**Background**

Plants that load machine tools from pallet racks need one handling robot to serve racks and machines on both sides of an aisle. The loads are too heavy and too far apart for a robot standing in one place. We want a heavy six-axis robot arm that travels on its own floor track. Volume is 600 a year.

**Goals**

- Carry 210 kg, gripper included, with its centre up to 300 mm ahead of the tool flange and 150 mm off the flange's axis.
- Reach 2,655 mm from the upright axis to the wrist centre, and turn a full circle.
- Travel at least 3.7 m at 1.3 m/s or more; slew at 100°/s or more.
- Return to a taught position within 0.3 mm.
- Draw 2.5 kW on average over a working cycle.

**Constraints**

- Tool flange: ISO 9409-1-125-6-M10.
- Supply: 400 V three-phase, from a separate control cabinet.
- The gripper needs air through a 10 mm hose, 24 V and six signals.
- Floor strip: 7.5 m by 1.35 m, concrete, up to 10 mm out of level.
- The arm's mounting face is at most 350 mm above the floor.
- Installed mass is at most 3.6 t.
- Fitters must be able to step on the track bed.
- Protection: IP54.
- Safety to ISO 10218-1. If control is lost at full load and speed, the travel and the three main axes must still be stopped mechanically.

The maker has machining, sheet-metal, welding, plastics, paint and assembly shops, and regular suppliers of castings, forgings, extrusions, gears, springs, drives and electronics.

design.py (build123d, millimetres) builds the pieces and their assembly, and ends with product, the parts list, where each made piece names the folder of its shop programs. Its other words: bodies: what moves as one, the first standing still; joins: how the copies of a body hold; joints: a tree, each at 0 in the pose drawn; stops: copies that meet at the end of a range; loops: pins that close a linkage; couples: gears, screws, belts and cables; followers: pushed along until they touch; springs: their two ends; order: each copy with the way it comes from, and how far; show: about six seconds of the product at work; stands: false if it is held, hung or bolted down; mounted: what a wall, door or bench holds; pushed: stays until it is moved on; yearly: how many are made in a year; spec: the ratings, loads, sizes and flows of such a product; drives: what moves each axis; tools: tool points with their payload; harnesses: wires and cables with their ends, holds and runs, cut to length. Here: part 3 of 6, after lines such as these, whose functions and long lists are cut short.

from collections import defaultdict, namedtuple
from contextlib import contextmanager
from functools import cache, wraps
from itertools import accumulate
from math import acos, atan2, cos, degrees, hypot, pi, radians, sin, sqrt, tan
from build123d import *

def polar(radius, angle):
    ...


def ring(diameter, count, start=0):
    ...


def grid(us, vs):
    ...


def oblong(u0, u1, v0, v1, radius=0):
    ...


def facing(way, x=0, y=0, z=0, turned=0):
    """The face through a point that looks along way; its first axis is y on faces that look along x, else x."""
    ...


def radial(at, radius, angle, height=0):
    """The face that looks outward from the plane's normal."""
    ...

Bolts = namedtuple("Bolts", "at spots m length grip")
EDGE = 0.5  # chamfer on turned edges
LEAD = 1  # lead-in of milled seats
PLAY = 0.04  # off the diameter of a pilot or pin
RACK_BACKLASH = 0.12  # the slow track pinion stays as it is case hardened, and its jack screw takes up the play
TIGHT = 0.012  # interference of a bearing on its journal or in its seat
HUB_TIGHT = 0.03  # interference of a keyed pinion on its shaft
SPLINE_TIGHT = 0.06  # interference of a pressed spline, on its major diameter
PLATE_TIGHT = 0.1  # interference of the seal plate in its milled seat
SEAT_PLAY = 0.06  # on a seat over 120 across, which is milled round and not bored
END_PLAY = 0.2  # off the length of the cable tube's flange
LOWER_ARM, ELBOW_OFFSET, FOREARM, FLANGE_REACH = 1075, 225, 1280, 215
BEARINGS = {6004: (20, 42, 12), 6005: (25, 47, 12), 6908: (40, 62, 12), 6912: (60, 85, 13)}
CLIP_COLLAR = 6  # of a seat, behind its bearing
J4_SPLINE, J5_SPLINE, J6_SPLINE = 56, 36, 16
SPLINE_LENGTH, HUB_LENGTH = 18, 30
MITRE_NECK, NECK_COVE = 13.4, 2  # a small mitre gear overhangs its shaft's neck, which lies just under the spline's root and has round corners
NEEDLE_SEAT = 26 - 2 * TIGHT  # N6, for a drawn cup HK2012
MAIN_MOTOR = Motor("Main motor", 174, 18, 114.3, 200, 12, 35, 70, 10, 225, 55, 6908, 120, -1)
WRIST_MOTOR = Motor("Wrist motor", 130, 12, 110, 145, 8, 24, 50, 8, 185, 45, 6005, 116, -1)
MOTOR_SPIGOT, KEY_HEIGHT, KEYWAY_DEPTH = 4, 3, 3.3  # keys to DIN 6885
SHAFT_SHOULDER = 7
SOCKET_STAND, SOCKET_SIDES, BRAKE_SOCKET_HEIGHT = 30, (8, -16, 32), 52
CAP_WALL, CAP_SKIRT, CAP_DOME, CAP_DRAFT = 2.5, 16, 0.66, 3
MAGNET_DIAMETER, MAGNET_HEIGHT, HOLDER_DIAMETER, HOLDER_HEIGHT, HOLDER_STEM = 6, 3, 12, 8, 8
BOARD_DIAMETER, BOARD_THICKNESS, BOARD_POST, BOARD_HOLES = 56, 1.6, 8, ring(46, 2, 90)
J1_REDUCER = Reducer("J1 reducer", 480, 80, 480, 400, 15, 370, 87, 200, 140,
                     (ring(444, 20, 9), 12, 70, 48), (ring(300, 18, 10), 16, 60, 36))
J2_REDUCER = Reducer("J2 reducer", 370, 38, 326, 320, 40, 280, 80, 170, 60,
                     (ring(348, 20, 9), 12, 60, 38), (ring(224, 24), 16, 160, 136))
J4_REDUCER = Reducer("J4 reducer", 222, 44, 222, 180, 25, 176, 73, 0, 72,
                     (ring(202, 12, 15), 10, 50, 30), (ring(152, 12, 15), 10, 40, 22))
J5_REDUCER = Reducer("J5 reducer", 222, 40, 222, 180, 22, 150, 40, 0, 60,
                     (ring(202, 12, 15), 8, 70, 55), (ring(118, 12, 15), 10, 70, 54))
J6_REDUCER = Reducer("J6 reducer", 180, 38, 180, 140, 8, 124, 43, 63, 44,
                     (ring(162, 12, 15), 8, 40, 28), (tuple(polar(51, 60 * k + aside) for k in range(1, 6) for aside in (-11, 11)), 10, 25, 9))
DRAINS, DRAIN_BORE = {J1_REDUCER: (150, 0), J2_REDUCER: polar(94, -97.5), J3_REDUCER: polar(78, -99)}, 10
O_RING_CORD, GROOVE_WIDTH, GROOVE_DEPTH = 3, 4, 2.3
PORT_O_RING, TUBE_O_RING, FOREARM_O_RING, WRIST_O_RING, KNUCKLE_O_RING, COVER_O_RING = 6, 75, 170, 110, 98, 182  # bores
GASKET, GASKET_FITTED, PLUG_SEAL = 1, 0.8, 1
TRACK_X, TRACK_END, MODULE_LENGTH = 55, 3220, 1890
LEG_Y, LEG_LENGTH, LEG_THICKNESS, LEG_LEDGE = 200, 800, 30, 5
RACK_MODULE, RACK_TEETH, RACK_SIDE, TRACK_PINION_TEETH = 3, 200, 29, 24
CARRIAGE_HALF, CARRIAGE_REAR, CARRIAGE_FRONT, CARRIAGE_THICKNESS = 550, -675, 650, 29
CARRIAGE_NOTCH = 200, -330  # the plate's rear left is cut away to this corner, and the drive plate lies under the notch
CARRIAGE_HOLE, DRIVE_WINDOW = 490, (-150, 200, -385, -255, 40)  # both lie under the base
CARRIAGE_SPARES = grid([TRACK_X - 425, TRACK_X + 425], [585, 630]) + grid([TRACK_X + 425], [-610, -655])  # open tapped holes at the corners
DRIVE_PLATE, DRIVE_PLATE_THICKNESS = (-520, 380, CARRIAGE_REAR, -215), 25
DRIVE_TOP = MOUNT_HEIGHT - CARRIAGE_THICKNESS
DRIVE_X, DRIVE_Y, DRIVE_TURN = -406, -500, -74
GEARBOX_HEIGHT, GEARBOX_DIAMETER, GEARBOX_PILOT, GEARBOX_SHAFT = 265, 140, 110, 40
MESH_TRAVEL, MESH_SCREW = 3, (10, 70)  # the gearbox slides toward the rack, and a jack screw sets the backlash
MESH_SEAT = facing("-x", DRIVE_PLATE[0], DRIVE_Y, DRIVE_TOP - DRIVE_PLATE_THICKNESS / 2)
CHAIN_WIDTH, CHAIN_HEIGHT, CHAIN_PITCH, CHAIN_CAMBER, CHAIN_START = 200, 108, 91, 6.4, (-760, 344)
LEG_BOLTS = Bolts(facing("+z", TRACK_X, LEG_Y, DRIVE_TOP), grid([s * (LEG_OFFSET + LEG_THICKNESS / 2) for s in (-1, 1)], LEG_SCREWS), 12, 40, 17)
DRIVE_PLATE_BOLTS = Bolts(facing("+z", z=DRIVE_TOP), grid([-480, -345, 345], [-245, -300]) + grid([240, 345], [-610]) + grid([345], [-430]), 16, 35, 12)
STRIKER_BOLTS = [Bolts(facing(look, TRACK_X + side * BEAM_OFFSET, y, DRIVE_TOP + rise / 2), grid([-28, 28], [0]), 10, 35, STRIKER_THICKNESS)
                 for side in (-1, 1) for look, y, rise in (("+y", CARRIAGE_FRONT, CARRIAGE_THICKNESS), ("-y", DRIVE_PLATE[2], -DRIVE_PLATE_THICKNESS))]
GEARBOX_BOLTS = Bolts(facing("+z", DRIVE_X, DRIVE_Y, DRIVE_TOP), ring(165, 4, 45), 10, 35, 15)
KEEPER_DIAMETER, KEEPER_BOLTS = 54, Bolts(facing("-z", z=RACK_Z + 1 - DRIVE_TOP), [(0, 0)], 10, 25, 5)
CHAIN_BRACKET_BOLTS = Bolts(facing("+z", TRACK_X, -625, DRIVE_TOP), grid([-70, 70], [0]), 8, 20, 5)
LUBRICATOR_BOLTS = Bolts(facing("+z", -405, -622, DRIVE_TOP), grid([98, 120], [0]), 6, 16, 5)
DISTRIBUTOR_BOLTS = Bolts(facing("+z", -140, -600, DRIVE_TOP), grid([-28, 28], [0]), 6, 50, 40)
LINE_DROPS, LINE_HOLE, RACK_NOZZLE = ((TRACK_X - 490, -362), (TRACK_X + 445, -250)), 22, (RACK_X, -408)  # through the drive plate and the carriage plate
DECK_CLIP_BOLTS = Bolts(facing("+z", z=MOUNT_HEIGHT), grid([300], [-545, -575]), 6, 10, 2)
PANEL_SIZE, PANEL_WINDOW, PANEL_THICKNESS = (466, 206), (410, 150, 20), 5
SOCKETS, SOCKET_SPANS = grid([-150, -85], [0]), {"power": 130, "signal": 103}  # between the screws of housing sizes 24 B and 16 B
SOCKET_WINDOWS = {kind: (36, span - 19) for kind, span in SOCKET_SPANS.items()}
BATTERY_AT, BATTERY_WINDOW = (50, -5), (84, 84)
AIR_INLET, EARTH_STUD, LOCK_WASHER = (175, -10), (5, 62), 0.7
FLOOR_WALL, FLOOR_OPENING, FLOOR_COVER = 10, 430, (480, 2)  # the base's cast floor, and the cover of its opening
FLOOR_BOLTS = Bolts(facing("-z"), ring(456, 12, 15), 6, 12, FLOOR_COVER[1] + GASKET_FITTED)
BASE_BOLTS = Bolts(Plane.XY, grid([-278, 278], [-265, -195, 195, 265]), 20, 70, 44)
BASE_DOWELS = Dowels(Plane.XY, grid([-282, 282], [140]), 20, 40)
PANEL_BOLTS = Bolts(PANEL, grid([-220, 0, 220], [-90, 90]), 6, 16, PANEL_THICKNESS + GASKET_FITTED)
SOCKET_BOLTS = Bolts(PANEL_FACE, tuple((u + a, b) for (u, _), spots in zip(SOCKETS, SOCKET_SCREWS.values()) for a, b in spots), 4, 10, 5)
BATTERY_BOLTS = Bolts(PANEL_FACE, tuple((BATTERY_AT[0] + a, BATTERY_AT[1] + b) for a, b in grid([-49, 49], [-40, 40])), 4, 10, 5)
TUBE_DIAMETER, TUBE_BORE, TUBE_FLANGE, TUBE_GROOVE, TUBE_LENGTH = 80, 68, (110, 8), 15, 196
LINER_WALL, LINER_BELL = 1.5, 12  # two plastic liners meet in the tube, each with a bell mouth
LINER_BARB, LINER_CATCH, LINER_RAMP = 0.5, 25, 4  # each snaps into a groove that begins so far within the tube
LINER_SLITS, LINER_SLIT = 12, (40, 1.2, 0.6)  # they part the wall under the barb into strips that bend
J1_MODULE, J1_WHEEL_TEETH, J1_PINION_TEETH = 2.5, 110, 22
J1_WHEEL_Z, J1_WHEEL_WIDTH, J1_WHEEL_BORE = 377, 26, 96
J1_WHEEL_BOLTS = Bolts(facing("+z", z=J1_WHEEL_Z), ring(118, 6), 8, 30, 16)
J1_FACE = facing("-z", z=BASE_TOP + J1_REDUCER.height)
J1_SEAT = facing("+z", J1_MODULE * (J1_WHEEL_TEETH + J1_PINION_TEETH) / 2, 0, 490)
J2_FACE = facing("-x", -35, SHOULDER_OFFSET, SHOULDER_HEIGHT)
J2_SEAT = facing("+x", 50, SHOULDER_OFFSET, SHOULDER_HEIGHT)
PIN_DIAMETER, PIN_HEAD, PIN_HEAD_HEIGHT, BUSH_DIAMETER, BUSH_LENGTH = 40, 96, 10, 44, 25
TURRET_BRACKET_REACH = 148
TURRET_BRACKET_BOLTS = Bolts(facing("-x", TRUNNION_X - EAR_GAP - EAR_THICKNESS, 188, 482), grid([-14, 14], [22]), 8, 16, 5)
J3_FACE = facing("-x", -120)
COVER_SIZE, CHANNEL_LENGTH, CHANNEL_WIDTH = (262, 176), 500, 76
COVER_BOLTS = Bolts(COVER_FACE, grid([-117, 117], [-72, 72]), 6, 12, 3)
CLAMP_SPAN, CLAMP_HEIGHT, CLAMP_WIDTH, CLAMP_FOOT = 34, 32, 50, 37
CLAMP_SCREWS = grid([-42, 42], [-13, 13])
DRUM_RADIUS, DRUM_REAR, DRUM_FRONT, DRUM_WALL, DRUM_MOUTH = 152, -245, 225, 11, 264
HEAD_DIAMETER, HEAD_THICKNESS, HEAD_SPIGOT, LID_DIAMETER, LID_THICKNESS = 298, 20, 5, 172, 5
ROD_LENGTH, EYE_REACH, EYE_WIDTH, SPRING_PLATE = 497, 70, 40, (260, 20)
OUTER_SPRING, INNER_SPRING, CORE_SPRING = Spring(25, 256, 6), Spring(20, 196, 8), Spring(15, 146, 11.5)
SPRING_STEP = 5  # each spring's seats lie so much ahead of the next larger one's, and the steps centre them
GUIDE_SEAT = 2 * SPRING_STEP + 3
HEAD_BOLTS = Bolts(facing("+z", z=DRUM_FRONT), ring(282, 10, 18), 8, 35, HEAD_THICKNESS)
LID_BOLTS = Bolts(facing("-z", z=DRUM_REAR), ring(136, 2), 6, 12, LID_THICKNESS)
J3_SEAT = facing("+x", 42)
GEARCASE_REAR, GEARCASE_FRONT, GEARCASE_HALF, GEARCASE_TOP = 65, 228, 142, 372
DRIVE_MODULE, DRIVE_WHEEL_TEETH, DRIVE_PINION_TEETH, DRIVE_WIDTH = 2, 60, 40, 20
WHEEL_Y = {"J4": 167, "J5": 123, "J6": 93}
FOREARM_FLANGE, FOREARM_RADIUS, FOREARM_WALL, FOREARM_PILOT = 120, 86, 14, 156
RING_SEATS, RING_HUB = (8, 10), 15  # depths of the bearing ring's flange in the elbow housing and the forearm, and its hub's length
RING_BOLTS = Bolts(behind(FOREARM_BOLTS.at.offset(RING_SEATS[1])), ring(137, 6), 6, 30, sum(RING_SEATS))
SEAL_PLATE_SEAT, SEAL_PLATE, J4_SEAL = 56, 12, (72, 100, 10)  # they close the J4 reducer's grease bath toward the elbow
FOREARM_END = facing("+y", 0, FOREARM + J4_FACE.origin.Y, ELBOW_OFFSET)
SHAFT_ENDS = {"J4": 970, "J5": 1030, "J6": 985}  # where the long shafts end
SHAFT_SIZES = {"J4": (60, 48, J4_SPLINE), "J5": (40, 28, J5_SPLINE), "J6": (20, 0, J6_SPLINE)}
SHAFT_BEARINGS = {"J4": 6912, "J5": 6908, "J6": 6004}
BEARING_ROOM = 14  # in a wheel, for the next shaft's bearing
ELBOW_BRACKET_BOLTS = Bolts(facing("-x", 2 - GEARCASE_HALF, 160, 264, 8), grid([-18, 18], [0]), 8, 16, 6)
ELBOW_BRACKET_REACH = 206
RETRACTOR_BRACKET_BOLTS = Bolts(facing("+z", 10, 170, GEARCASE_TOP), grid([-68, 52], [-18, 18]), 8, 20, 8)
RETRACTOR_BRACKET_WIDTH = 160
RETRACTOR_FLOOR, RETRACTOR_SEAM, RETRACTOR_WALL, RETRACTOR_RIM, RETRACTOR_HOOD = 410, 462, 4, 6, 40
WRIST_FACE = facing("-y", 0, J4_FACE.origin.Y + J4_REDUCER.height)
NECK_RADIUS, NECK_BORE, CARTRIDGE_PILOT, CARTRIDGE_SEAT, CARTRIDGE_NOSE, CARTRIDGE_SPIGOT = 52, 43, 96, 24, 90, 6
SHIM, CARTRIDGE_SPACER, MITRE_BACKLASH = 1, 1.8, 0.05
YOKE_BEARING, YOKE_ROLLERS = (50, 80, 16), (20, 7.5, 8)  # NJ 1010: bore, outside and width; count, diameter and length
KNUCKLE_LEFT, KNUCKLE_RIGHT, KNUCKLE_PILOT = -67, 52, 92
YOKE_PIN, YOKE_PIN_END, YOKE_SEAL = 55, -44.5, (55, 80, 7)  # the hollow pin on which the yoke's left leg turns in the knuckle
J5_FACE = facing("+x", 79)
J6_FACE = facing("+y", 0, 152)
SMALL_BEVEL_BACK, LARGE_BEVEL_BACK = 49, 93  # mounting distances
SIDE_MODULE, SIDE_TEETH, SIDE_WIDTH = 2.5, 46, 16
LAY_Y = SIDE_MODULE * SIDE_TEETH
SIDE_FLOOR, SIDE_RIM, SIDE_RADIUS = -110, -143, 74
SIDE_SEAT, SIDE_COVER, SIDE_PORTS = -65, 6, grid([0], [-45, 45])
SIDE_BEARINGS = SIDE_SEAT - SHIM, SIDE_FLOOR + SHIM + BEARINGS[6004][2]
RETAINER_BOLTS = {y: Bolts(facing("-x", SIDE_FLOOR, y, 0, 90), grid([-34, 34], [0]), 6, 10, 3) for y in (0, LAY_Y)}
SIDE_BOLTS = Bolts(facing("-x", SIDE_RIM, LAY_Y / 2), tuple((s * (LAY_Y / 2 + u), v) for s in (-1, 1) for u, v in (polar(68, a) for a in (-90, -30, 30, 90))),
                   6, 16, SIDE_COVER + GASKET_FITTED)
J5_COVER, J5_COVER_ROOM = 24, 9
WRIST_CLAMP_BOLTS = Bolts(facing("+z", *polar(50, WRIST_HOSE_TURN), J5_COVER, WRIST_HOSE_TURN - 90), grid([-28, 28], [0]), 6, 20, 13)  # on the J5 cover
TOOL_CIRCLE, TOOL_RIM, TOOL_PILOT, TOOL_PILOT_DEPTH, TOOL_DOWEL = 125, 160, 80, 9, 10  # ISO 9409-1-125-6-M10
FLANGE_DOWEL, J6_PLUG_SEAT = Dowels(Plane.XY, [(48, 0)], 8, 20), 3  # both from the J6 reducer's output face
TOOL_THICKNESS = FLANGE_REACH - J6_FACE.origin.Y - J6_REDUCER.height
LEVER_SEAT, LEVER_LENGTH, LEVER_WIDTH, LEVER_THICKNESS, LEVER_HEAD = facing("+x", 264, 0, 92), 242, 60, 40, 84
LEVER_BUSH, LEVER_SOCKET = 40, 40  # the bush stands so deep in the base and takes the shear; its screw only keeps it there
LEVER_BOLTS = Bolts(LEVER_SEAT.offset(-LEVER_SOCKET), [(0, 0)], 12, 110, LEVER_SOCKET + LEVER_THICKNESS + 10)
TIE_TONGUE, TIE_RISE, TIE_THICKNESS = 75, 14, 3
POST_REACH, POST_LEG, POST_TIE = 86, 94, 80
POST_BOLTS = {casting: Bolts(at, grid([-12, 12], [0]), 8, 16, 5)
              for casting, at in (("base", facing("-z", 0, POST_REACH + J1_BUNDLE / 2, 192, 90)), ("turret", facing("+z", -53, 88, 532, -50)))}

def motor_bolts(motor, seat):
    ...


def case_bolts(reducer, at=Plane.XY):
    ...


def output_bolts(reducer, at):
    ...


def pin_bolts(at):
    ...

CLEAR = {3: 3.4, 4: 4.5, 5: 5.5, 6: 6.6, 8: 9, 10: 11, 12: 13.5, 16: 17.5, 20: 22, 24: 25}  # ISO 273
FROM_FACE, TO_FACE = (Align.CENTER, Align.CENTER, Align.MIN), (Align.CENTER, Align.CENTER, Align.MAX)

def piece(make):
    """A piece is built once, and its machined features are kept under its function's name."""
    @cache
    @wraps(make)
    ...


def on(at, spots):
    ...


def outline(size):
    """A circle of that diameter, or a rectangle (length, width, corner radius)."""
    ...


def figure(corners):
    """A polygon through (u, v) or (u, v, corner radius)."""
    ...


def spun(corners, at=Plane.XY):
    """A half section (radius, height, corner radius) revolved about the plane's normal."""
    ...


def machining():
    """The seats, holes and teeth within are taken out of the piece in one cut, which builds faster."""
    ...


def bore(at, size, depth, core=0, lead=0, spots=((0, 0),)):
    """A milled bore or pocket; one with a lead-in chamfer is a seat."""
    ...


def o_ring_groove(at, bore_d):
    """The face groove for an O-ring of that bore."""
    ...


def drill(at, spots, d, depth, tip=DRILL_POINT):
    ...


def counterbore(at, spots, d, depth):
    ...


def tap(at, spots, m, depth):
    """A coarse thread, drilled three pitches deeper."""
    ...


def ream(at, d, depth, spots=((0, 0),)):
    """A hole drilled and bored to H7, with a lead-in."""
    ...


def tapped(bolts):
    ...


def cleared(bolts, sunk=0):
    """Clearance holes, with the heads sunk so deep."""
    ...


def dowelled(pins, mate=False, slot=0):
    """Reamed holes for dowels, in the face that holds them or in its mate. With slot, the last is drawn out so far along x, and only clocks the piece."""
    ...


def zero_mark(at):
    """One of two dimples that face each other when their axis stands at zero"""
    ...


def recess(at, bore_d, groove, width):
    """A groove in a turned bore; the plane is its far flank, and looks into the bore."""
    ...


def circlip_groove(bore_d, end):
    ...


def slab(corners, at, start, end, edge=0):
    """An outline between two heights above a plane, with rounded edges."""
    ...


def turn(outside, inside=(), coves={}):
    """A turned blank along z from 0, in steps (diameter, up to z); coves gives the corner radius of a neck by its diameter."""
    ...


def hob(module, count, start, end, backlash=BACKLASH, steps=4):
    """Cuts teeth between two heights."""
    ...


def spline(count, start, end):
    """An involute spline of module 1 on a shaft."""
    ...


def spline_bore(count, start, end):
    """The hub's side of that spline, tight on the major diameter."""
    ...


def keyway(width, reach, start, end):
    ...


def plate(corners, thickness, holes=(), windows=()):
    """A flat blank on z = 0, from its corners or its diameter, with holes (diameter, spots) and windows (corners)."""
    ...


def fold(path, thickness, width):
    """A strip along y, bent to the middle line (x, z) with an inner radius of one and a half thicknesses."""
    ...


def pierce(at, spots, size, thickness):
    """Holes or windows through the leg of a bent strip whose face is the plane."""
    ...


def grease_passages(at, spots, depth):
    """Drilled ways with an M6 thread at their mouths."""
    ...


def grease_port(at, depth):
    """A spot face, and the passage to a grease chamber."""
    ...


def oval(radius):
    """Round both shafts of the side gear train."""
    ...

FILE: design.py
@piece
def make_carriage_plate():
    with BuildPart() as carriage, machining():
        x, y = CARRIAGE_NOTCH
        corners = [(-CARRIAGE_HALF, y, 20), (x, y, 40), (x, CARRIAGE_REAR, 20), *oblong(-CARRIAGE_HALF, CARRIAGE_HALF, CARRIAGE_REAR, CARRIAGE_FRONT, 20)[1:]]
        plate(corners, CARRIAGE_THICKNESS, [(CARRIAGE_HOLE, [(0, 0)])])
        top = facing("+z", z=CARRIAGE_THICKNESS)
        tap(top, BASE_BOLTS.spots, BASE_BOLTS.m, CARRIAGE_THICKNESS + 5)
        tap(top, CARRIAGE_SPARES, 12, CARRIAGE_THICKNESS + 5)
        cleared(LEG_BOLTS._replace(at=facing("+z", TRACK_X, LEG_Y)), CARRIAGE_THICKNESS - LEG_BOLTS.grip)
        cleared(DRIVE_PLATE_BOLTS._replace(at=Plane.XY), CARRIAGE_THICKNESS - DRIVE_PLATE_BOLTS.grip)
        drill(top, LINE_DROPS[1:], LINE_HOLE, CARRIAGE_THICKNESS + 1)
        tapped(DECK_CLIP_BOLTS._replace(at=top))
        dowelled(BASE_DOWELS._replace(at=top))
        for bolts in STRIKER_BOLTS[::2]:
            tapped(bolts._replace(at=Plane(Pos(0, 0, -DRIVE_TOP) * bolts.at.location)))
    return carriage.part


@piece
def make_drive_plate():
    lowered = DRIVE_PLATE_THICKNESS - DRIVE_TOP
    with BuildPart() as deck, machining():
        plate(oblong(*DRIVE_PLATE, 20), DRIVE_PLATE_THICKNESS, [(GEARBOX_PILOT - 8, [(DRIVE_X, DRIVE_Y)])], [oblong(*DRIVE_WINDOW)])
        bore(GEARBOX_BOLTS.at.offset(lowered), (GEARBOX_PILOT + MESH_TRAVEL, GEARBOX_PILOT, GEARBOX_PILOT / 2), DRIVE_PLATE_THICKNESS + 0.5, GEARBOX_PILOT - 10)
        for bolts in (DRIVE_PLATE_BOLTS, GEARBOX_BOLTS, CHAIN_BRACKET_BOLTS, LUBRICATOR_BOLTS, DISTRIBUTOR_BOLTS):
            tapped(bolts._replace(at=bolts.at.offset(lowered)))
        top = facing("+z", z=DRIVE_PLATE_THICKNESS)
        drill(top, LINE_DROPS[:1], LINE_HOLE, DRIVE_PLATE_THICKNESS + 1)
        grease_passages(top, [RACK_NOZZLE], DRIVE_PLATE_THICKNESS + 1)
        tap(facing("-z", *RACK_NOZZLE), [(0, 0)], 6, 9)
        for bolts in STRIKER_BOLTS[1::2]:
            tapped(bolts._replace(at=Plane(Pos(0, 0, lowered) * bolts.at.location)))
        edge = Plane(Pos(0, 0, lowered) * MESH_SEAT.location)
        drill(edge, [(0, 0)], CLEAR[MESH_SCREW[0]], 36)
        tap(edge.offset(-36), [(0, 0)], MESH_SCREW[0], 26)
    return deck.part


CHAIN_SEAT = facing("+z", 0, CHAIN_START[0] + 30 - CHAIN_BRACKET_BOLTS.at.origin.Y, CHAIN_BRACKET_BOLTS.grip)


@piece
def make_chain_bracket():
    with BuildPart() as bracket:
        holes = [*CHAIN_BRACKET_BOLTS.spots, *((u, CHAIN_SEAT.origin.Y) for u, _ in CHAIN_BRACKET_BOLTS.spots)]
        plate(oblong(-CHAIN_WIDTH / 2, CHAIN_WIDTH / 2, CHAIN_SEAT.origin.Y - 20, 20, 8), CHAIN_BRACKET_BOLTS.grip, [(CLEAR[8], holes)])
    return bracket.part


# ---------------------------------------------------------------- gears and shafts

def tip_diameter(module, count):
    return module * (count + 2)


def splined_shaft(count, middle, bore_steps, length, slip=(0, 0), mitres=(False, False)):
    """A shaft with a spline and a neck for the hob at each end, and the steps between them; slip eases either spline, and mitres tells which end bears a small mitre gear."""
    crest = count + 2
    necks, lands = zip(*[(MITRE_NECK, SPLINE_LENGTH - NECK_COVE) if mitre else (count - 3, SPLINE_LENGTH) for mitre in mitres])
    with BuildPart() as shaft, machining():
        turn([(crest - slip[0], lands[0]), (necks[0], HUB_LENGTH), *middle, (necks[1], length - lands[1]), (crest - slip[1], length)], bore_steps,
             {MITRE_NECK: NECK_COVE} if any(mitres) else {})
        spline(count, 0, SPLINE_LENGTH)
        spline(count, length - SPLINE_LENGTH, length)
    return shaft.part

def shaft_start(axis):
    return WHEEL_Y[axis] + BEARING_ROOM * (axis != "J6")


@piece
def make_drive_shaft(axis):
    diameter, hollow, count = SHAFT_SIZES[axis]
    length, journal = SHAFT_ENDS[axis] - shaft_start(axis), HUB_LENGTH + BEARINGS[SHAFT_BEARINGS[axis]][2]
    return splined_shaft(count, [(diameter + TIGHT, journal), (diameter + 4, length - HUB_LENGTH)], [(hollow, length)] * (hollow > 0), length,
                         (0, 2 * SPLINE_TIGHT * (axis == "J4")))


@piece
def make_wrist_shaft(axis):
    diameter, hollow, count = SHAFT_SIZES[axis]
    back = LARGE_BEVEL_BACK if axis == "J5" else SMALL_BEVEL_BACK
    length = FOREARM - back + HUB_LENGTH - SHAFT_ENDS[axis] - 2
    return splined_shaft(count, [(diameter + TIGHT, length - HUB_LENGTH)], [(28, 32), (NEEDLE_SEAT, 44), (22, length)] * (hollow > 0), length,
                         (2 * SPLINE_TIGHT, 0), (False, axis == "J6"))


@piece
def make_cross_shaft():
    """Its collar lies between the two bearings and takes the mitre gear's thrust."""
    start, (bore_d, _, width) = HUB_LENGTH - SMALL_BEVEL_BACK, BEARINGS[6004]
    steps = [(bore_d + TIGHT, start - SIDE_BEARINGS[0] + width), (bore_d + 4, start - SIDE_BEARINGS[1]), (bore_d + TIGHT, start - SIDE_FLOOR)]
    return splined_shaft(J6_SPLINE, steps, [], start - SIDE_FLOOR + HUB_LENGTH, mitres=(True, False))


@piece
def make_yoke_pin():
    """Pressed into the yoke's left leg. It holds the cross shaft's bearings and seal, and its nose runs in the knuckle's bearing."""
    length, (journal, _, width) = YOKE_PIN_END - SIDE_FLOOR, YOKE_BEARING
    with BuildPart() as pin:
        turn([(YOKE_PIN + TIGHT, length - width), (journal + TIGHT, length)], [(BEARINGS[6004][1] - TIGHT, SIDE_SEAT - SIDE_FLOOR), (35, length)])
    return pin.part


@piece
def make_bearing_retainer():
    bolts = RETAINER_BOLTS[0]
    with BuildPart() as retainer:
        plate((86, 56, 28), bolts.grip, [(36, [(0, 0)]), (CLEAR[bolts.m], bolts.spots)])
    return retainer.part


@piece
def make_spline_sleeve(axis):
    count, length = SHAFT_SIZES[axis][2], HUB_LENGTH + SPLINE_LENGTH + 2
    with BuildPart() as sleeve:
        turn([(count + 9, length)], [(count - 3, length)])
        spline_bore(count, 0, length)
    return sleeve.part


@piece
def make_drive_wheel(axis):
    """The J4 and J5 wheels each hold the next shaft's bearing, behind a circlip."""
    diameter, _, count = SHAFT_SIZES[axis]
    inner = {"J4": BEARINGS[6908], "J5": BEARINGS[6004]}.get(axis)
    rim, start = (CLIP_COLLAR, CLIP_COLLAR + BEARING_ROOM) if inner else (0, 0)
    collar, seat = ([(inner[1] + 14, rim)], [(inner[1] - TIGHT, rim + inner[2]), (inner[1] - 6, start)]) if inner else ([], [])
    with BuildPart() as wheel, machining():
        turn([*collar, (tip_diameter(DRIVE_MODULE, DRIVE_WHEEL_TEETH), rim + DRIVE_WIDTH), (diameter + 7, start + HUB_LENGTH)], [*seat, (count - 3, start + HUB_LENGTH)])
        if inner:
            circlip_groove(inner[1], rim)
        hob(DRIVE_MODULE, DRIVE_WHEEL_TEETH, rim, rim + DRIVE_WIDTH)
        spline_bore(count, start, start + HUB_LENGTH)
    return wheel.part


def pinion_length(axis):
    return WHEEL_Y[axis] + DRIVE_WIDTH - GEARCASE_REAR - SHAFT_SHOULDER


def motor_pinion(motor, module, count, length, width):
    """A pinion whose keyed stem stands on the motor shaft's shoulder."""
    with BuildPart() as pinion:
        seat = [(motor.shaft - HUB_TIGHT, min(length, motor.shaft_length))] + [(motor.shaft + 2, length)] * (length > motor.shaft_length)
        turn([(motor.shaft + 18, length - width), (tip_diameter(module, count), length)], seat)
        keyway(motor.key, motor.shaft / 2 + KEYWAY_DEPTH, 0, length)
        hob(module, count, length - width, length)
    return pinion.part


@piece
def make_drive_pinion(axis):
    return motor_pinion(WRIST_MOTOR, DRIVE_MODULE, DRIVE_PINION_TEETH, pinion_length(axis), DRIVE_WIDTH)


@piece
def make_side_gear():
    with BuildPart() as gear, machining():
        turn([(26, HUB_LENGTH - SIDE_WIDTH), (tip_diameter(SIDE_MODULE, SIDE_TEETH), HUB_LENGTH)], [(J6_SPLINE - 3, HUB_LENGTH)])
        hob(SIDE_MODULE, SIDE_TEETH, HUB_LENGTH - SIDE_WIDTH, HUB_LENGTH)
        spline_bore(J6_SPLINE, 0, HUB_LENGTH)
    return gear.part


@piece
def make_j1_wheel():
    grip = J1_WHEEL_BOLTS.grip
    with BuildPart() as wheel:
        turn([(tip_diameter(J1_MODULE, J1_WHEEL_TEETH), J1_WHEEL_WIDTH)], [(J1_WHEEL_BORE, grip), (236, J1_WHEEL_WIDTH)])
        cleared(J1_WHEEL_BOLTS._replace(at=Plane.XY))
        hob(J1_MODULE, J1_WHEEL_TEETH, 0, J1_WHEEL_WIDTH, steps=3)
    return wheel.part


@piece
def make_track_pinion():
    with BuildPart() as pinion:
        turn([(tip_diameter(RACK_MODULE, TRACK_PINION_TEETH), RACK_SIDE)], [(GEARBOX_SHAFT - HUB_TIGHT, RACK_SIDE)])
        keyway(12, GEARBOX_SHAFT / 2 + KEYWAY_DEPTH, 0, RACK_SIDE)
        hob(RACK_MODULE, TRACK_PINION_TEETH, 0, RACK_SIDE, RACK_BACKLASH)
    return pinion.part


@piece
def make_pinion_keeper():
    with BuildPart() as keeper:
        plate(KEEPER_DIAMETER, KEEPER_BOLTS.grip, [(CLEAR[KEEPER_BOLTS.m], KEEPER_BOLTS.spots)])
    return keeper.part


@piece
def make_cable_tube():
    with BuildPart() as tube:
        turn([(TUBE_FLANGE[0] - PLAY - SEAT_PLAY, TUBE_FLANGE[1] - END_PLAY), (TUBE_DIAMETER, TUBE_GROOVE - GROOVE_WIDTH / 2),
              (TUBE_DIAMETER - 2 * GROOVE_DEPTH, TUBE_GROOVE + GROOVE_WIDTH / 2), (TUBE_DIAMETER, TUBE_LENGTH)], [(TUBE_BORE, TUBE_LENGTH)])
        width = LINER_RAMP + 1
        for at in (facing("+z", z=LINER_CATCH + width), facing("-z", z=TUBE_LENGTH - LINER_CATCH - width)):
            recess(at, TUBE_BORE, TUBE_BORE + 2, width)
    return tube.part


@piece
def make_tube_liner():
    """Its collar lies on the tube's end at z = 0."""
    seat, throat, deep, catch = TUBE_BORE / 2, TUBE_BORE / 2 - LINER_WALL, TUBE_LENGTH / 2 - 0.5, LINER_CATCH + END_PLAY
    barb = [(seat, -catch - LINER_RAMP), (seat + LINER_BARB, -catch - 1), (seat + LINER_BARB, -catch), (seat, -catch)]
    with BuildPart() as liner:
        add(spun([(throat, -deep), (seat - EDGE, -deep), (seat, 2 - deep), *barb, (seat, 0), (TUBE_DIAMETER / 2 - 3, 0), (TUBE_DIAMETER / 2 - 3, 6), (throat + LINER_BELL + 3, LINER_BELL - 3),
                  (throat + LINER_BELL + 3, LINER_BELL, 2), (throat, LINER_BELL, LINER_BELL)]))
        slits = [radial(Plane.XY, throat - 1, 360 * k / LINER_SLITS, -catch - LINER_RAMP / 2) * outline(LINER_SLIT) for k in range(LINER_SLITS)]
        extrude([slit.face() for slit in slits], LINER_WALL + LINER_BARB + 2, mode=Mode.SUBTRACT)
    return liner.part


@piece
def make_bearing_ring():
    """Screwed into the forearm; it centres this on the elbow housing, and carries the outer drive shaft."""
    _, outside, width = BEARINGS[6912]
    with BuildPart() as holder:
        length = RING_HUB + RING_BOLTS.grip
        turn([(outside + 20, RING_HUB), (FOREARM_PILOT, length)], [(outside - TIGHT, CLIP_COLLAR + width), (outside - 6, length)])
        circlip_groove(outside, CLIP_COLLAR)
        cleared(RING_BOLTS._replace(at=facing("-z", z=length)))
    return holder.part


@piece
def make_seal_plate():
    _, outside, width = J4_SEAL
    with BuildPart() as holder:
        turn([(J4_REDUCER.spigot + SEAT_PLAY + PLATE_TIGHT, SEAL_PLATE)], [(outside - 10, SEAL_PLATE - width), (outside, SEAL_PLATE)])
    return holder.part


CARTRIDGE_LENGTH = CARTRIDGE_SPIGOT - WRIST_FACE.origin.Y - LARGE_BEVEL_BACK


@piece
def make_bearing_cartridge():
    """Pressed into the wrist housing between two spacers, which set the mitre pinions' distance; the J4 reducer's carrier clamps it there."""
    _, outside, width = BEARINGS[6908]
    with BuildPart() as cartridge:
        turn([(CARTRIDGE_NOSE - PLAY, CARTRIDGE_SPIGOT + CARTRIDGE_SPACER), (CARTRIDGE_PILOT + HUB_TIGHT, CARTRIDGE_SPIGOT + CARTRIDGE_SEAT - CARTRIDGE_SPACER), (78, CARTRIDGE_LENGTH)],
             [(outside - TIGHT, width), (outside - 6, CARTRIDGE_LENGTH - width), (outside - TIGHT, CARTRIDGE_LENGTH)])
    return cartridge.part


@piece
def make_cartridge_spacer():
    with BuildPart() as spacer:
        plate(CARTRIDGE_PILOT - 0.4, CARTRIDGE_SPACER, [(CARTRIDGE_NOSE + 0.4, [(0, 0)])])
    return spacer.part


# ---------------------------------------------------------------- wrist covers, flange and balancer

@piece
def make_j5_cover():
    with BuildPart() as cover:
        turn([(J5_REDUCER.outside, J5_COVER)])
        bore(facing("-z"), 177, J5_COVER_ROOM)
        o_ring_groove(facing("-z"), COVER_O_RING)
        grip = J5_REDUCER.case_bolts[-1] - J5_REDUCER.flange
        cleared(case_bolts(J5_REDUCER)._replace(grip=grip), J5_COVER - grip)
        grease_passages(facing("+z", z=J5_COVER), [(0, 0)], J5_COVER - J5_COVER_ROOM + 1)
        tapped(WRIST_CLAMP_BOLTS)
    return cover.part


def side_outline(radius):
    return [(u - LAY_Y / 2, v, corner) for u, v, corner in oval(radius)]


@piece
def make_side_cover():
    with BuildPart() as cover:
        plate(side_outline(SIDE_RADIUS), SIDE_COVER)
        cleared(SIDE_BOLTS._replace(at=Plane.XY, grip=SIDE_COVER))
        tap(facing("+z", z=SIDE_COVER), SIDE_PORTS, 6, SIDE_COVER + 2)
    return cover.part


@piece
def make_side_gasket():
    with BuildPart() as gasket:
        plate(side_outline(SIDE_RADIUS + 0.5), GASKET, [(CLEAR[6], SIDE_BOLTS.spots)], [side_outline(SIDE_RADIUS - 12.5)])
    return gasket.part


@piece
def make_tool_flange():
    top = facing("+z", z=TOOL_THICKNESS)
    with BuildPart() as flange:
        turn([(TOOL_RIM, TOOL_THICKNESS)], [(J6_REDUCER.pilot, TOOL_THICKNESS - TOOL_PILOT_DEPTH), (TOOL_PILOT, TOOL_THICKNESS)])
        bolts = output_bolts(J6_REDUCER, Plane.XY)
        cleared(bolts, TOOL_THICKNESS - bolts.grip)
        tap(top, ring(TOOL_CIRCLE, 6, 30), 10, TOOL_THICKNESS + 3)
        ream(top, TOOL_DOWEL, 12, [(TOOL_CIRCLE / 2, 0)])
        dowelled(FLANGE_DOWEL, mate=True, slot=1)
        zero_mark(radial(Plane.XY, TOOL_RIM / 2, -90, 5))
    return flange.part


@piece
def make_pivot_pin(length):
    with BuildPart() as pin:
        turn([(PIN_DIAMETER - PLAY, length), (PIN_HEAD, length + PIN_HEAD_HEIGHT)])
        cleared(pin_bolts(Plane.XY.offset(length)), 5)
    return pin.part


@piece
def make_stop_lever():
    half, head = LEVER_WIDTH / 2, LEVER_HEAD / 2
    side = [(head - 3, 3 - head, head - 4), (head - 3, 18, 30), (half, 46, 30), (half, LEVER_LENGTH - 50, 30), (head, LEVER_LENGTH - 22, 10), (head, LEVER_LENGTH, 10)]
    with BuildPart() as lever:
        plate(side + [(-u, v, r) for u, v, r in side[::-1]], LEVER_THICKNESS)
        drill(facing("+z", z=LEVER_THICKNESS), [(0, 0)], LEVER_BUSH, LEVER_THICKNESS + 1)
    return lever.part


@piece
def make_lever_bush():
    with BuildPart() as bush:
        turn([(LEVER_BUSH - 0.1, LEVER_SOCKET + LEVER_THICKNESS + 1), (LEVER_BUSH + 12, LEVER_BOLTS.grip)], [(CLEAR[LEVER_BOLTS.m], LEVER_BOLTS.grip)])
    return bush.part


@piece
def make_stop_cup(cup):
    with BuildPart() as stop:
        turn([(cup.diameter, cup.length)])
        bore(facing("+z", z=cup.length), cup.diameter - 2 * cup.wall, cup.length - cup.wall)
        drill(facing("-z"), [(0, 0)], CLEAR[cup.m], cup.wall + 1)
    return stop.part


@piece
def make_balancer_head():
    top = HEAD_SPIGOT + HEAD_THICKNESS
    with BuildPart() as head:
        turn([(DRUM_MOUTH - PLAY, HEAD_SPIGOT), (HEAD_DIAMETER, top), (80, GUIDE_SEAT + BUSH_LENGTH)],
             [(INNER_SPRING.outer + 3, SPRING_STEP), (CORE_SPRING.outer + 3, 2 * SPRING_STEP), (PIN_DIAMETER + 1, GUIDE_SEAT), (BUSH_DIAMETER, GUIDE_SEAT + BUSH_LENGTH)])
        cleared(HEAD_BOLTS._replace(at=Plane.XY.offset(HEAD_SPIGOT)))
    return head.part


@piece
def make_balancer_lid():
    with BuildPart() as lid:
        plate(LID_DIAMETER, LID_THICKNESS, [(CLEAR[6], LID_BOLTS.spots)])
    return lid.part


@piece
def make_balancer_rod():
    with BuildPart() as rod:
        Cylinder(PIN_DIAMETER / 2 - PLAY, ROD_LENGTH, align=FROM_FACE)
        tap(facing("-z"), [(0, 0)], 20, 45)
        tap(facing("+z", z=ROD_LENGTH), [(0, 0)], 24, 46)
    return rod.part


@piece
def make_spring_plate():
    diameter, thickness = SPRING_PLATE
    with BuildPart() as seat:
        spigots = [(spring.outer - 2 * spring.wire - 2, thickness + k * SPRING_STEP) for k, spring in enumerate((OUTER_SPRING, INNER_SPRING, CORE_SPRING), 1)]
        turn([(diameter, thickness), *spigots], [(CLEAR[20], thickness), (PIN_DIAMETER, spigots[-1][1])])
    return seat.part


@piece
def make_coil_spring(spring, length):
    with BuildPart() as coil:
        Cylinder(spring.outer / 2, length, align=FROM_FACE)
        Cylinder(spring.outer / 2 - spring.wire, length, align=FROM_FACE, mode=Mode.SUBTRACT)
    return coil.part


# ---------------------------------------------------------------- sheet metal

def window(centre, size):
    return oblong(centre[0] - size[0] / 2, centre[0] + size[0] / 2, centre[1] - size[1] / 2, centre[1] + size[1] / 2, 2)


@piece
def make_connector_panel():
    with BuildPart() as panel:
        plate(oblong(-PANEL_SIZE[0] / 2, PANEL_SIZE[0] / 2, -PANEL_SIZE[1] / 2, PANEL_SIZE[1] / 2, 8), PANEL_THICKNESS,
              [(CLEAR[6], [*PANEL_BOLTS.spots, EARTH_STUD]), (20.5, [AIR_INLET])],
              [*map(window, SOCKETS, SOCKET_WINDOWS.values()), window(BATTERY_AT, BATTERY_WINDOW)])
        tap(facing("+z", z=PANEL_THICKNESS), SOCKET_BOLTS.spots + BATTERY_BOLTS.spots, 4, PANEL_THICKNESS + 2)
    return panel.part


@piece
def make_panel_gasket():
    (u, v), (a, b, r) = (size / 2 for size in PANEL_SIZE), PANEL_WINDOW
    with BuildPart() as gasket:
        plate(oblong(-u, u, -v, v, 8), GASKET, [(CLEAR[PANEL_BOLTS.m], PANEL_BOLTS.spots)], [oblong(-a / 2, a / 2, -b / 2, b / 2, r)])
    return gasket.part


@piece
def make_floor_cover():
    with BuildPart() as cover:
        plate(*FLOOR_COVER, [(CLEAR[FLOOR_BOLTS.m], FLOOR_BOLTS.spots)])
    return cover.part


@piece
def make_floor_gasket():
    with BuildPart() as gasket:
        plate(FLOOR_COVER[0], GASKET, [(CLEAR[FLOOR_BOLTS.m], FLOOR_BOLTS.spots), (FLOOR_OPENING, [(0, 0)])])
    return gasket.part


@piece
def make_cable_cover():
    u, v = COVER_SIZE[0] / 2, COVER_SIZE[1] / 2
    with BuildPart() as cover:
        end = [(u, -v, 10), (u, -48, 6), (u - 42, 0, 24), (u, 48, 6), (u, v, 10)]
        plate(end + [(-a, -b, r) for a, b, r in end], COVER_BOLTS.grip, [(CLEAR[6], COVER_BOLTS.spots)])
    return cover.part


@piece
def make_cable_clamp():
    half, toe = CLAMP_SPAN / 2, CLAMP_SPAN / 2 + CLAMP_FOOT
    with BuildPart() as clamp:
        fold([(-toe, 1), (-half, 1), (-half, CLAMP_HEIGHT), (half, CLAMP_HEIGHT), (half, 1), (toe, 1)], 2, CLAMP_WIDTH)
        pierce(facing("+z", z=2), CLAMP_SCREWS, CLEAR[6], 2)
        pierce(facing("+z", z=CLAMP_HEIGHT + 1), grid([0], [-13, 13]), CLEAR[5], 2)
    return clamp.part


def angle_bracket(bolts, reach, leg, width):
    """Screwed on by its foot; reach is to the outer face of the leg, where the harness is tied."""
    t = bolts.grip
    with BuildPart() as bracket:
        fold([(-30, t / 2), (reach - t / 2, t / 2), (reach - t / 2, leg)], t, width)
        pierce(facing("+z", z=t), bolts.spots, CLEAR[bolts.m], t)
    return bracket.part


@piece
def make_turret_bracket():
    return angle_bracket(TURRET_BRACKET_BOLTS, TURRET_BRACKET_REACH, -100, 100)


@piece
def make_elbow_bracket():
    return angle_bracket(ELBOW_BRACKET_BOLTS, ELBOW_BRACKET_REACH, 95, 40)


@piece
def make_harness_post():
    return angle_bracket(POST_BOLTS["base"], POST_REACH, POST_LEG, 32)


@piece
def make_tie_bracket():
    t = TIE_THICKNESS
    with BuildPart() as bracket:
        fold([(-15, t / 2), (20, t / 2), (40, TIE_RISE - t / 2), (TIE_TONGUE, TIE_RISE - t / 2)], t, 36)
        pierce(facing("+z", z=t), [(0, 0)], CLEAR[8], t)
    return bracket.part


RETRACTOR_BOLTS = Bolts(facing("-z", 0, 0, RETRACTOR_FLOOR), grid([-34, 54], [-10, 184]), 8, 20, RETRACTOR_BRACKET_BOLTS.grip)
RETRACTOR_BRACKET = Location(RETRACTOR_BRACKET_BOLTS.at.origin, (0, 0, -90))


@piece
def make_retractor_bracket():
    t, rise = RETRACTOR_BRACKET_BOLTS.grip, RETRACTOR_FLOOR - GEARCASE_TOP
    local = lambda bolts: [tuple((RETRACTOR_BRACKET.inverse() * place).position)[:2] for place in on(bolts.at, bolts.spots)]
    with BuildPart() as bracket:
        fold([(-34, t / 2), (60, t / 2), (110, rise - t / 2), (375, rise - t / 2)], t, RETRACTOR_BRACKET_WIDTH)
        pierce(facing("+z", z=t), local(RETRACTOR_BRACKET_BOLTS), CLEAR[8], t)
        pierce(facing("+z", z=rise), local(RETRACTOR_BOLTS), CLEAR[8], t)
    return bracket.part


# ---------------------------------------------------------------- servo motors

def octagon(across):
    return [polar(across / 2 / cos(pi / 8), 22.5 + 45 * k) for k in range(8)]


def cap_bolts(motor):
    return Bolts(Plane.XY, ring(motor.side - 20, 4, 45), 4, 25, CAP_SKIRT + GASKET_FITTED)


def cap_body(motor, inset=0):
    """An encoder cap's outside; with an inset, the room within it."""
    with BuildPart() as body:
        for across, height in ((motor.side, CAP_SKIRT), (motor.side * CAP_DOME, motor.cap)):
            extrude(figure([(*corner, 8 - inset) for corner in octagon(across - 2 * inset)]), height - inset, taper=CAP_DRAFT)
            fillet(body.faces().sort_by(Axis.Z)[-1].edges(), 3.5 - inset)
        shoulder = body.faces().filter_by(Plane.XY).sort_by(Axis.Z)[1]
        fillet(shoulder.inner_wires()[0].edges(), 1.5 + inset)
    return body.part


@piece
def make_encoder_cap(motor):
    with BuildPart() as cap:
        add(cap_body(motor))
        add(cap_body(motor, CAP_WALL), mode=Mode.SUBTRACT)
        with Locations(*cap_bolts(motor).spots):
            Cone(4, 4.3, CAP_SKIRT - 1, align=FROM_FACE)
            Cone(2.5, 2.25, CAP_SKIRT, align=FROM_FACE, mode=Mode.SUBTRACT)
    return cap.part


@piece
def make_cap_gasket(motor):
    with BuildPart() as gasket:
        plate([(*corner, 8) for corner in octagon(motor.side)], GASKET, [(CLEAR[4], cap_bolts(motor).spots), (motor.side - 34, [(0, 0)])])
    return gasket.part


@piece
def make_encoder_board():
    with BuildPart() as board:
        plate(BOARD_DIAMETER, BOARD_THICKNESS, [(3.2, BOARD_HOLES)])
    return board.part


def motor_layout(motor):
    """Heights of the front bearing, the stator's ends, the brake's plate and the rear bearing."""
    return 6, 32, motor.length - 72, motor.length - 58, motor.length - 16


def motor_sockets(motor):
    """Mouths of the power (M23), encoder (M12) and brake (M12) sockets, which look toward the cap (1) or the flange (-1)."""
    stand, back = motor.side / 2 + SOCKET_STAND, motor.length
    heights = (back - 28, back - 4, BRAKE_SOCKET_HEIGHT) if motor.look > 0 else (back - 46, back - 36, back - 36)
    return [(stand, side, z) for side, z in zip(SOCKET_SIDES, heights)]


@piece
def make_motor_case(motor):
    half, (_, seat, width) = motor.side / 2, BEARINGS[motor.bearing]
    front, _, _, brake, rear = motor_layout(motor)
    with BuildPart() as case, machining():
        extrude(outline((motor.side, motor.side, 14)), motor.flange)
        extrude(figure(octagon(motor.side)), motor.length)
        Cylinder((motor.spigot - PLAY) / 2, MOTOR_SPIGOT, align=TO_FACE)
        for z in (motor.flange + 28, brake):  # joints between the shields and the stator pack
            extrude(Plane.XY.offset(z) * (figure(octagon(motor.side + 2)) - figure(octagon(motor.side - 2))), 1.5, mode=Mode.SUBTRACT)
        for (x, y, z), d in zip(motor_sockets(motor), (28, 18, 18)):
            mouth = facing("+z" if motor.look > 0 else "-z", x, y, z)
            add(slab(oblong(-SOCKET_STAND - 20, d / 2, -d / 2, d / 2, 5), mouth, -d - 14, -12))
            extrude(mouth * outline(d - 5), -12)
        room, neck = half - 12, seat / 2 - 3
        add(spun([(0, -5), (seat / 2, -5), (seat / 2, front + width), (neck, front + width), (neck, 22), (room, 22), (room, brake - 5), (neck, brake - 5),
                  (neck, brake), (room, brake), (room, rear), (seat / 2, rear), (seat / 2, rear + width), (neck, rear + width),
                  (neck, motor.length - 2), (9, motor.length - 2), (9, motor.length), (0, motor.length)]), mode=Mode.SUBTRACT)
        back = Plane.XY.offset(motor.length)
        with Locations(on(back, BOARD_HOLES)):
            Cylinder(3.4, BOARD_POST, align=FROM_FACE)
        tap(back.offset(BOARD_POST), BOARD_HOLES, 3, 6)
        tapped(cap_bolts(motor)._replace(at=back))
        cleared(motor_bolts(motor, Plane.XY))
    return case.part


@piece
def make_motor_stator(motor):
    _, start, end, _, _ = motor_layout(motor)
    outside, inside = motor.side / 2 - 12, motor.side / 4 + 0.8
    with BuildPart() as stator:
        with BuildSketch(Plane.XY.offset(start)):
            Circle(outside)
            Circle(inside, mode=Mode.SUBTRACT)
        extrude(amount=end - start)
        with BuildSketch(Plane.XY.offset(start - 7)):  # twelve coils
            with PolarLocations((outside + inside) / 2, 12):
                RectangleRounded(outside - inside - 6, inside * 0.5, 3)
        extrude(amount=end - start + 14)
    return stator.part


@piece
def make_motor_rotor(motor):
    journal, _, width = BEARINGS[motor.bearing]
    front, start, end, brake, rear = motor_layout(motor)
    tip, shaft, body, magnets, disc = motor.shaft / 2, journal / 2, journal / 2 + 3, motor.side / 4, motor.side / 2 - 20
    with BuildPart() as rotor:
        add(spun([(0, -motor.shaft_length), (tip - 1, -motor.shaft_length), (tip, 1 - motor.shaft_length), (tip, -SHAFT_SHOULDER),
                  (shaft, -SHAFT_SHOULDER), (shaft, front + width), (body, front + width), (body, start), (magnets, start), (magnets, end), (body, end),
                  (body, brake + 0.1), (disc, brake + 0.1), (disc, brake + 7), (body, brake + 7), (body, rear), (shaft, rear), (shaft, rear + width),
                  (HOLDER_STEM / 2, rear + width), (HOLDER_STEM / 2, rear + width - HOLDER_STEM - 1), (0, rear + width - HOLDER_STEM - 1)]))
        with BuildSketch(Plane.YZ):
            with Locations((0, -(motor.shaft_length + SHAFT_SHOULDER) / 2)):
                SlotOverall(motor.shaft_length - 18, motor.key, rotation=90)
        extrude(amount=tip + KEY_HEIGHT)
    return rotor.part


@piece
def make_motor_brake(motor):
    """Armature plate and coil body; springs press the rotor's disc when the current is off."""
    _, _, _, brake, rear = motor_layout(motor)
    inside, outside = BEARINGS[motor.bearing][1] / 2, motor.side / 2 - 12
    return spun([(inside, brake + 7.1), (outside - 2, brake + 7.1), (outside - 2, brake + 14), (outside - 8, brake + 14), (outside - 8, brake + 15),
                 (outside, brake + 15), (outside, rear), (inside, rear)])


@piece
def make_magnet_holder():
    """Aluminium, so that the steel shaft, 6.5 mm behind the magnet, doesn't shunt its field."""
    top = HOLDER_STEM + HOLDER_HEIGHT
    with BuildPart() as holder:
        turn([(HOLDER_STEM - PLAY, HOLDER_STEM), (HOLDER_DIAMETER, top)])
        counterbore(facing("+z", z=top), [(0, 0)], MAGNET_DIAMETER + 0.1, MAGNET_HEIGHT / 2)
    return holder.part


@piece
def make_encoder_magnet():
    return spun(oblong(0, MAGNET_DIAMETER / 2, 0, MAGNET_HEIGHT))


# ---------------------------------------------------------------- reducers and bevel gears

def reducer_layout(reducer):
    """The main bearings' outer radius, section and width, and the heights of the case's two ends."""
    radius = min(reducer.spigot, reducer.waist) / 2 - 6
    return radius, round(radius / 11), round(radius / 9), -reducer.spigot_length, min(reducer.flange + 18 * (reducer.waist < reducer.outside), reducer.height)


def o_ring_height(reducer):
    return -min(reducer.spigot_length / 2, 8)


@piece
def make_reducer_case(reducer):
    radius, section, width, low, high = reducer_layout(reducer)
    spigot, groove, seal = (reducer.spigot - PLAY) / 2, o_ring_height(reducer), reducer.spigot / 2 - 0.8 * O_RING_CORD
    waist = [(reducer.waist / 2, reducer.flange), (reducer.waist / 2, high)] if high > reducer.flange else []
    with BuildPart() as case, machining():
        add(spun([(radius, low), (spigot - 1, low), (spigot, low + 1), (spigot, groove - 2), (seal, groove - 2), (seal, groove + 2), (spigot, groove + 2),
                  (spigot, 0), (reducer.outside / 2, 0), (reducer.outside / 2, reducer.flange, 2), *waist, (radius, high), (radius, high - width),
                  (radius - section / 2, high - width), (radius - section / 2, low + width), (radius, low + width)]))
        with Locations(Plane.XY.offset(low + width)), PolarLocations(radius - section / 2, 40):  # the pin ring
            Cylinder(section / 5, high - low - 2 * width, align=FROM_FACE)
        if reducer is J5_REDUCER:  # its end shield carries the input gear, with a window over each carrier screw
            add(spun([(10.05, high + 1), (radius, high + 1), (radius, high), (radius + 4, high), (radius + 4, high + 7), (10.05, high + 7)]))
            counterbore(Plane.XY.offset(high + 7), reducer.output_bolts[0], 18, 6.5)
        bolts = case_bolts(reducer)
        cleared(bolts._replace(grip=min(bolts.grip, reducer.flange)), max(reducer.flange - bolts.grip, 0))
    return case.part


@piece
def make_reducer_bearing(reducer):
    radius, section, width, _, _ = reducer_layout(reducer)
    return spun(oblong(radius - section, radius, 0, width, 1))

@piece
def make_reducer_carrier(reducer):
    """The output carrier with its two cycloid discs and cranks."""
    radius, section, width, low, high = reducer_layout(reducer)
    seat, disc, hole, middle = radius - section - 0.03, radius - 0.7 * section - 0.3, reducer.bore / 2, (low + high) / 2
    start, front = low, [(seat, high + 0.5), (reducer.output / 2, high + 0.5), (reducer.output / 2, reducer.height)]
    if reducer is J5_REDUCER:  # bolted through, with its pilot in the wrist housing
        start, front = KNUCKLE_RIGHT - J5_FACE.origin.X, [(seat, reducer.height)]
    with BuildPart() as carrier, machining():
        add(spun([(hole, start), (reducer.output / 2 - 3 if start < low else seat, start), *[(seat, low)] * (start < low), (seat, low + width + 0.03),
                  (disc, low + width + 0.03), (disc, middle - 0.5), (seat, middle - 0.5), (seat, middle + 0.5), (disc, middle + 0.5),
                  (disc, high - width - 0.03), (seat, high - width - 0.03), *front, (0, reducer.height), (0, reducer.height - 8), (hole, reducer.height - 8)]))
        top = Plane.XY.offset(reducer.height)
        if reducer.pilot:
            add(spun([(0, 0), ((reducer.pilot - PLAY) / 2, 0), ((reducer.pilot - PLAY) / 2, 5), (reducer.pilot / 2 - 1, 6), (0, 6)], top))
        if reducer is J5_REDUCER:
            add(spun(oblong(hole + 12, (KNUCKLE_PILOT - PLAY) / 2, start - 5, start)))
            bolts = output_bolts(reducer, Plane.XY.offset(start))
            cleared(bolts, reducer.height - start - bolts.grip)
            counterbore(top, [(0, 0)], 22, 9)
        else:
            tapped(output_bolts(reducer, top))
        if reducer in DRAINS:
            counterbore(top, [DRAINS[reducer]], PORT_O_RING + 2 * O_RING_CORD + 1, GROOVE_DEPTH)
            drill(top, [DRAINS[reducer]], PORT_O_RING, reducer.height - low + 1)
        if reducer is J1_REDUCER:
            counterbore(top.offset(6), [(0, 0)], TUBE_DIAMETER + 0.2, 15)
            counterbore(Plane.XY.offset(40.05), [(0, 0)], reducer.bore + 12, 10.1)  # for the input gear's collar
        if reducer is J4_REDUCER:
            bore(top, CARTRIDGE_NOSE, CARTRIDGE_SPIGOT + 0.5, lead=LEAD)
            counterbore(top, [(0, 0)], 56, 9)
        if reducer is J6_REDUCER:
            dowelled(FLANGE_DOWEL._replace(at=top))
            grease_port(top.offset(J6_PLUG_SEAT), 12)
    return carrier.part


@piece
def make_reducer_o_ring(reducer):
    with BuildPart() as seal:
        Torus(reducer.spigot / 2 - 0.3 * O_RING_CORD, O_RING_CORD / 2)
    return seal.part


@piece
def make_reducer_input(reducer):
    gear, end = reducer.bore / 2 - 0.05, reducer.height - 8.1
    with BuildPart() as shaft:
        if reducer is J1_REDUCER:
            seat = J1_FACE.origin.Z - J1_WHEEL_Z
            add(spun([(43, seat - 12), ((J1_WHEEL_BORE - PLAY) / 2, seat - 12), ((J1_WHEEL_BORE - PLAY) / 2, seat), (gear, seat), (gear, end), (43, end)]))
            add(spun(oblong(50, gear + 5, 30, 40)))
            tapped(J1_WHEEL_BOLTS._replace(at=facing("-z", z=seat)))
        elif reducer is J4_REDUCER:
            mouth = SHAFT_ENDS["J4"] - HUB_LENGTH - FOREARM_END.origin.Y
            add(spun(oblong((J4_SPLINE - 3) / 2, gear, mouth, end)))
            spline_bore(J4_SPLINE, mouth, mouth + HUB_LENGTH + 2)
        elif reducer in (J5_REDUCER, J6_REDUCER):
            count, back = ((J5_SPLINE, LARGE_BEVEL_BACK - J5_FACE.origin.X) if reducer is J5_REDUCER
                           else (J6_SPLINE, LAY_Y + SMALL_BEVEL_BACK - J6_FACE.origin.Y))
            neck, *cove = (MITRE_NECK / 2, NECK_COVE) if reducer is J6_REDUCER else ((count - 3) / 2,)
            crest, start, land = count / 2 + 1, back - HUB_LENGTH, SPLINE_LENGTH - sum(cove)
            add(spun([(0, start), (crest, start), (crest, start + land), (neck, start + land, *cove), (neck, back + SHIM / 2, *cove),
                      (crest + 1, back + SHIM / 2), (crest + 1, back + SHIM), (gear, back + SHIM), (gear, end), (0, end)]))
            spline(count, start, start + SPLINE_LENGTH)
            if reducer is J5_REDUCER:
                add(spun(oblong(0, 10, end, reducer.height + 7)))
        else:
            face_x, seat_x = (J2_FACE, J2_SEAT) if reducer is J2_REDUCER else (J3_FACE, J3_SEAT)
            mouth = face_x.origin.X - seat_x.origin.X + SHAFT_SHOULDER
            floor, hole = mouth + MAIN_MOTOR.shaft_length - 5, (MAIN_MOTOR.shaft - HUB_TIGHT) / 2
            add(spun([(hole, mouth), (gear, mouth), (gear, end), (0, end), (0, floor), (hole, floor)]))
            keyway(MAIN_MOTOR.key, hole + KEYWAY_DEPTH, mouth, floor)
    return shaft.part


@piece
def make_j1_pinion():
    """The pinion on the J1 motor's shaft, which drives the centre gear."""
    length, hole = J1_SEAT.origin.Z - SHAFT_SHOULDER - J1_WHEEL_Z + 1, (MAIN_MOTOR.shaft - HUB_TIGHT) / 2
    start, tip, floor = length - J1_WHEEL_WIDTH - 2, tip_diameter(J1_MODULE, J1_PINION_TEETH) / 2, MAIN_MOTOR.shaft_length - 6
    with BuildPart() as pinion:
        add(spun([(hole, 0), (28, 0), (28, floor + 3), (23, floor + 5), (23, start), (tip, start), (tip, length), (0, length), (0, floor), (hole, floor)]))
        keyway(MAIN_MOTOR.key, hole + KEYWAY_DEPTH, 0, floor)
        hob(J1_MODULE, J1_PINION_TEETH, start, length)
    return pinion.part
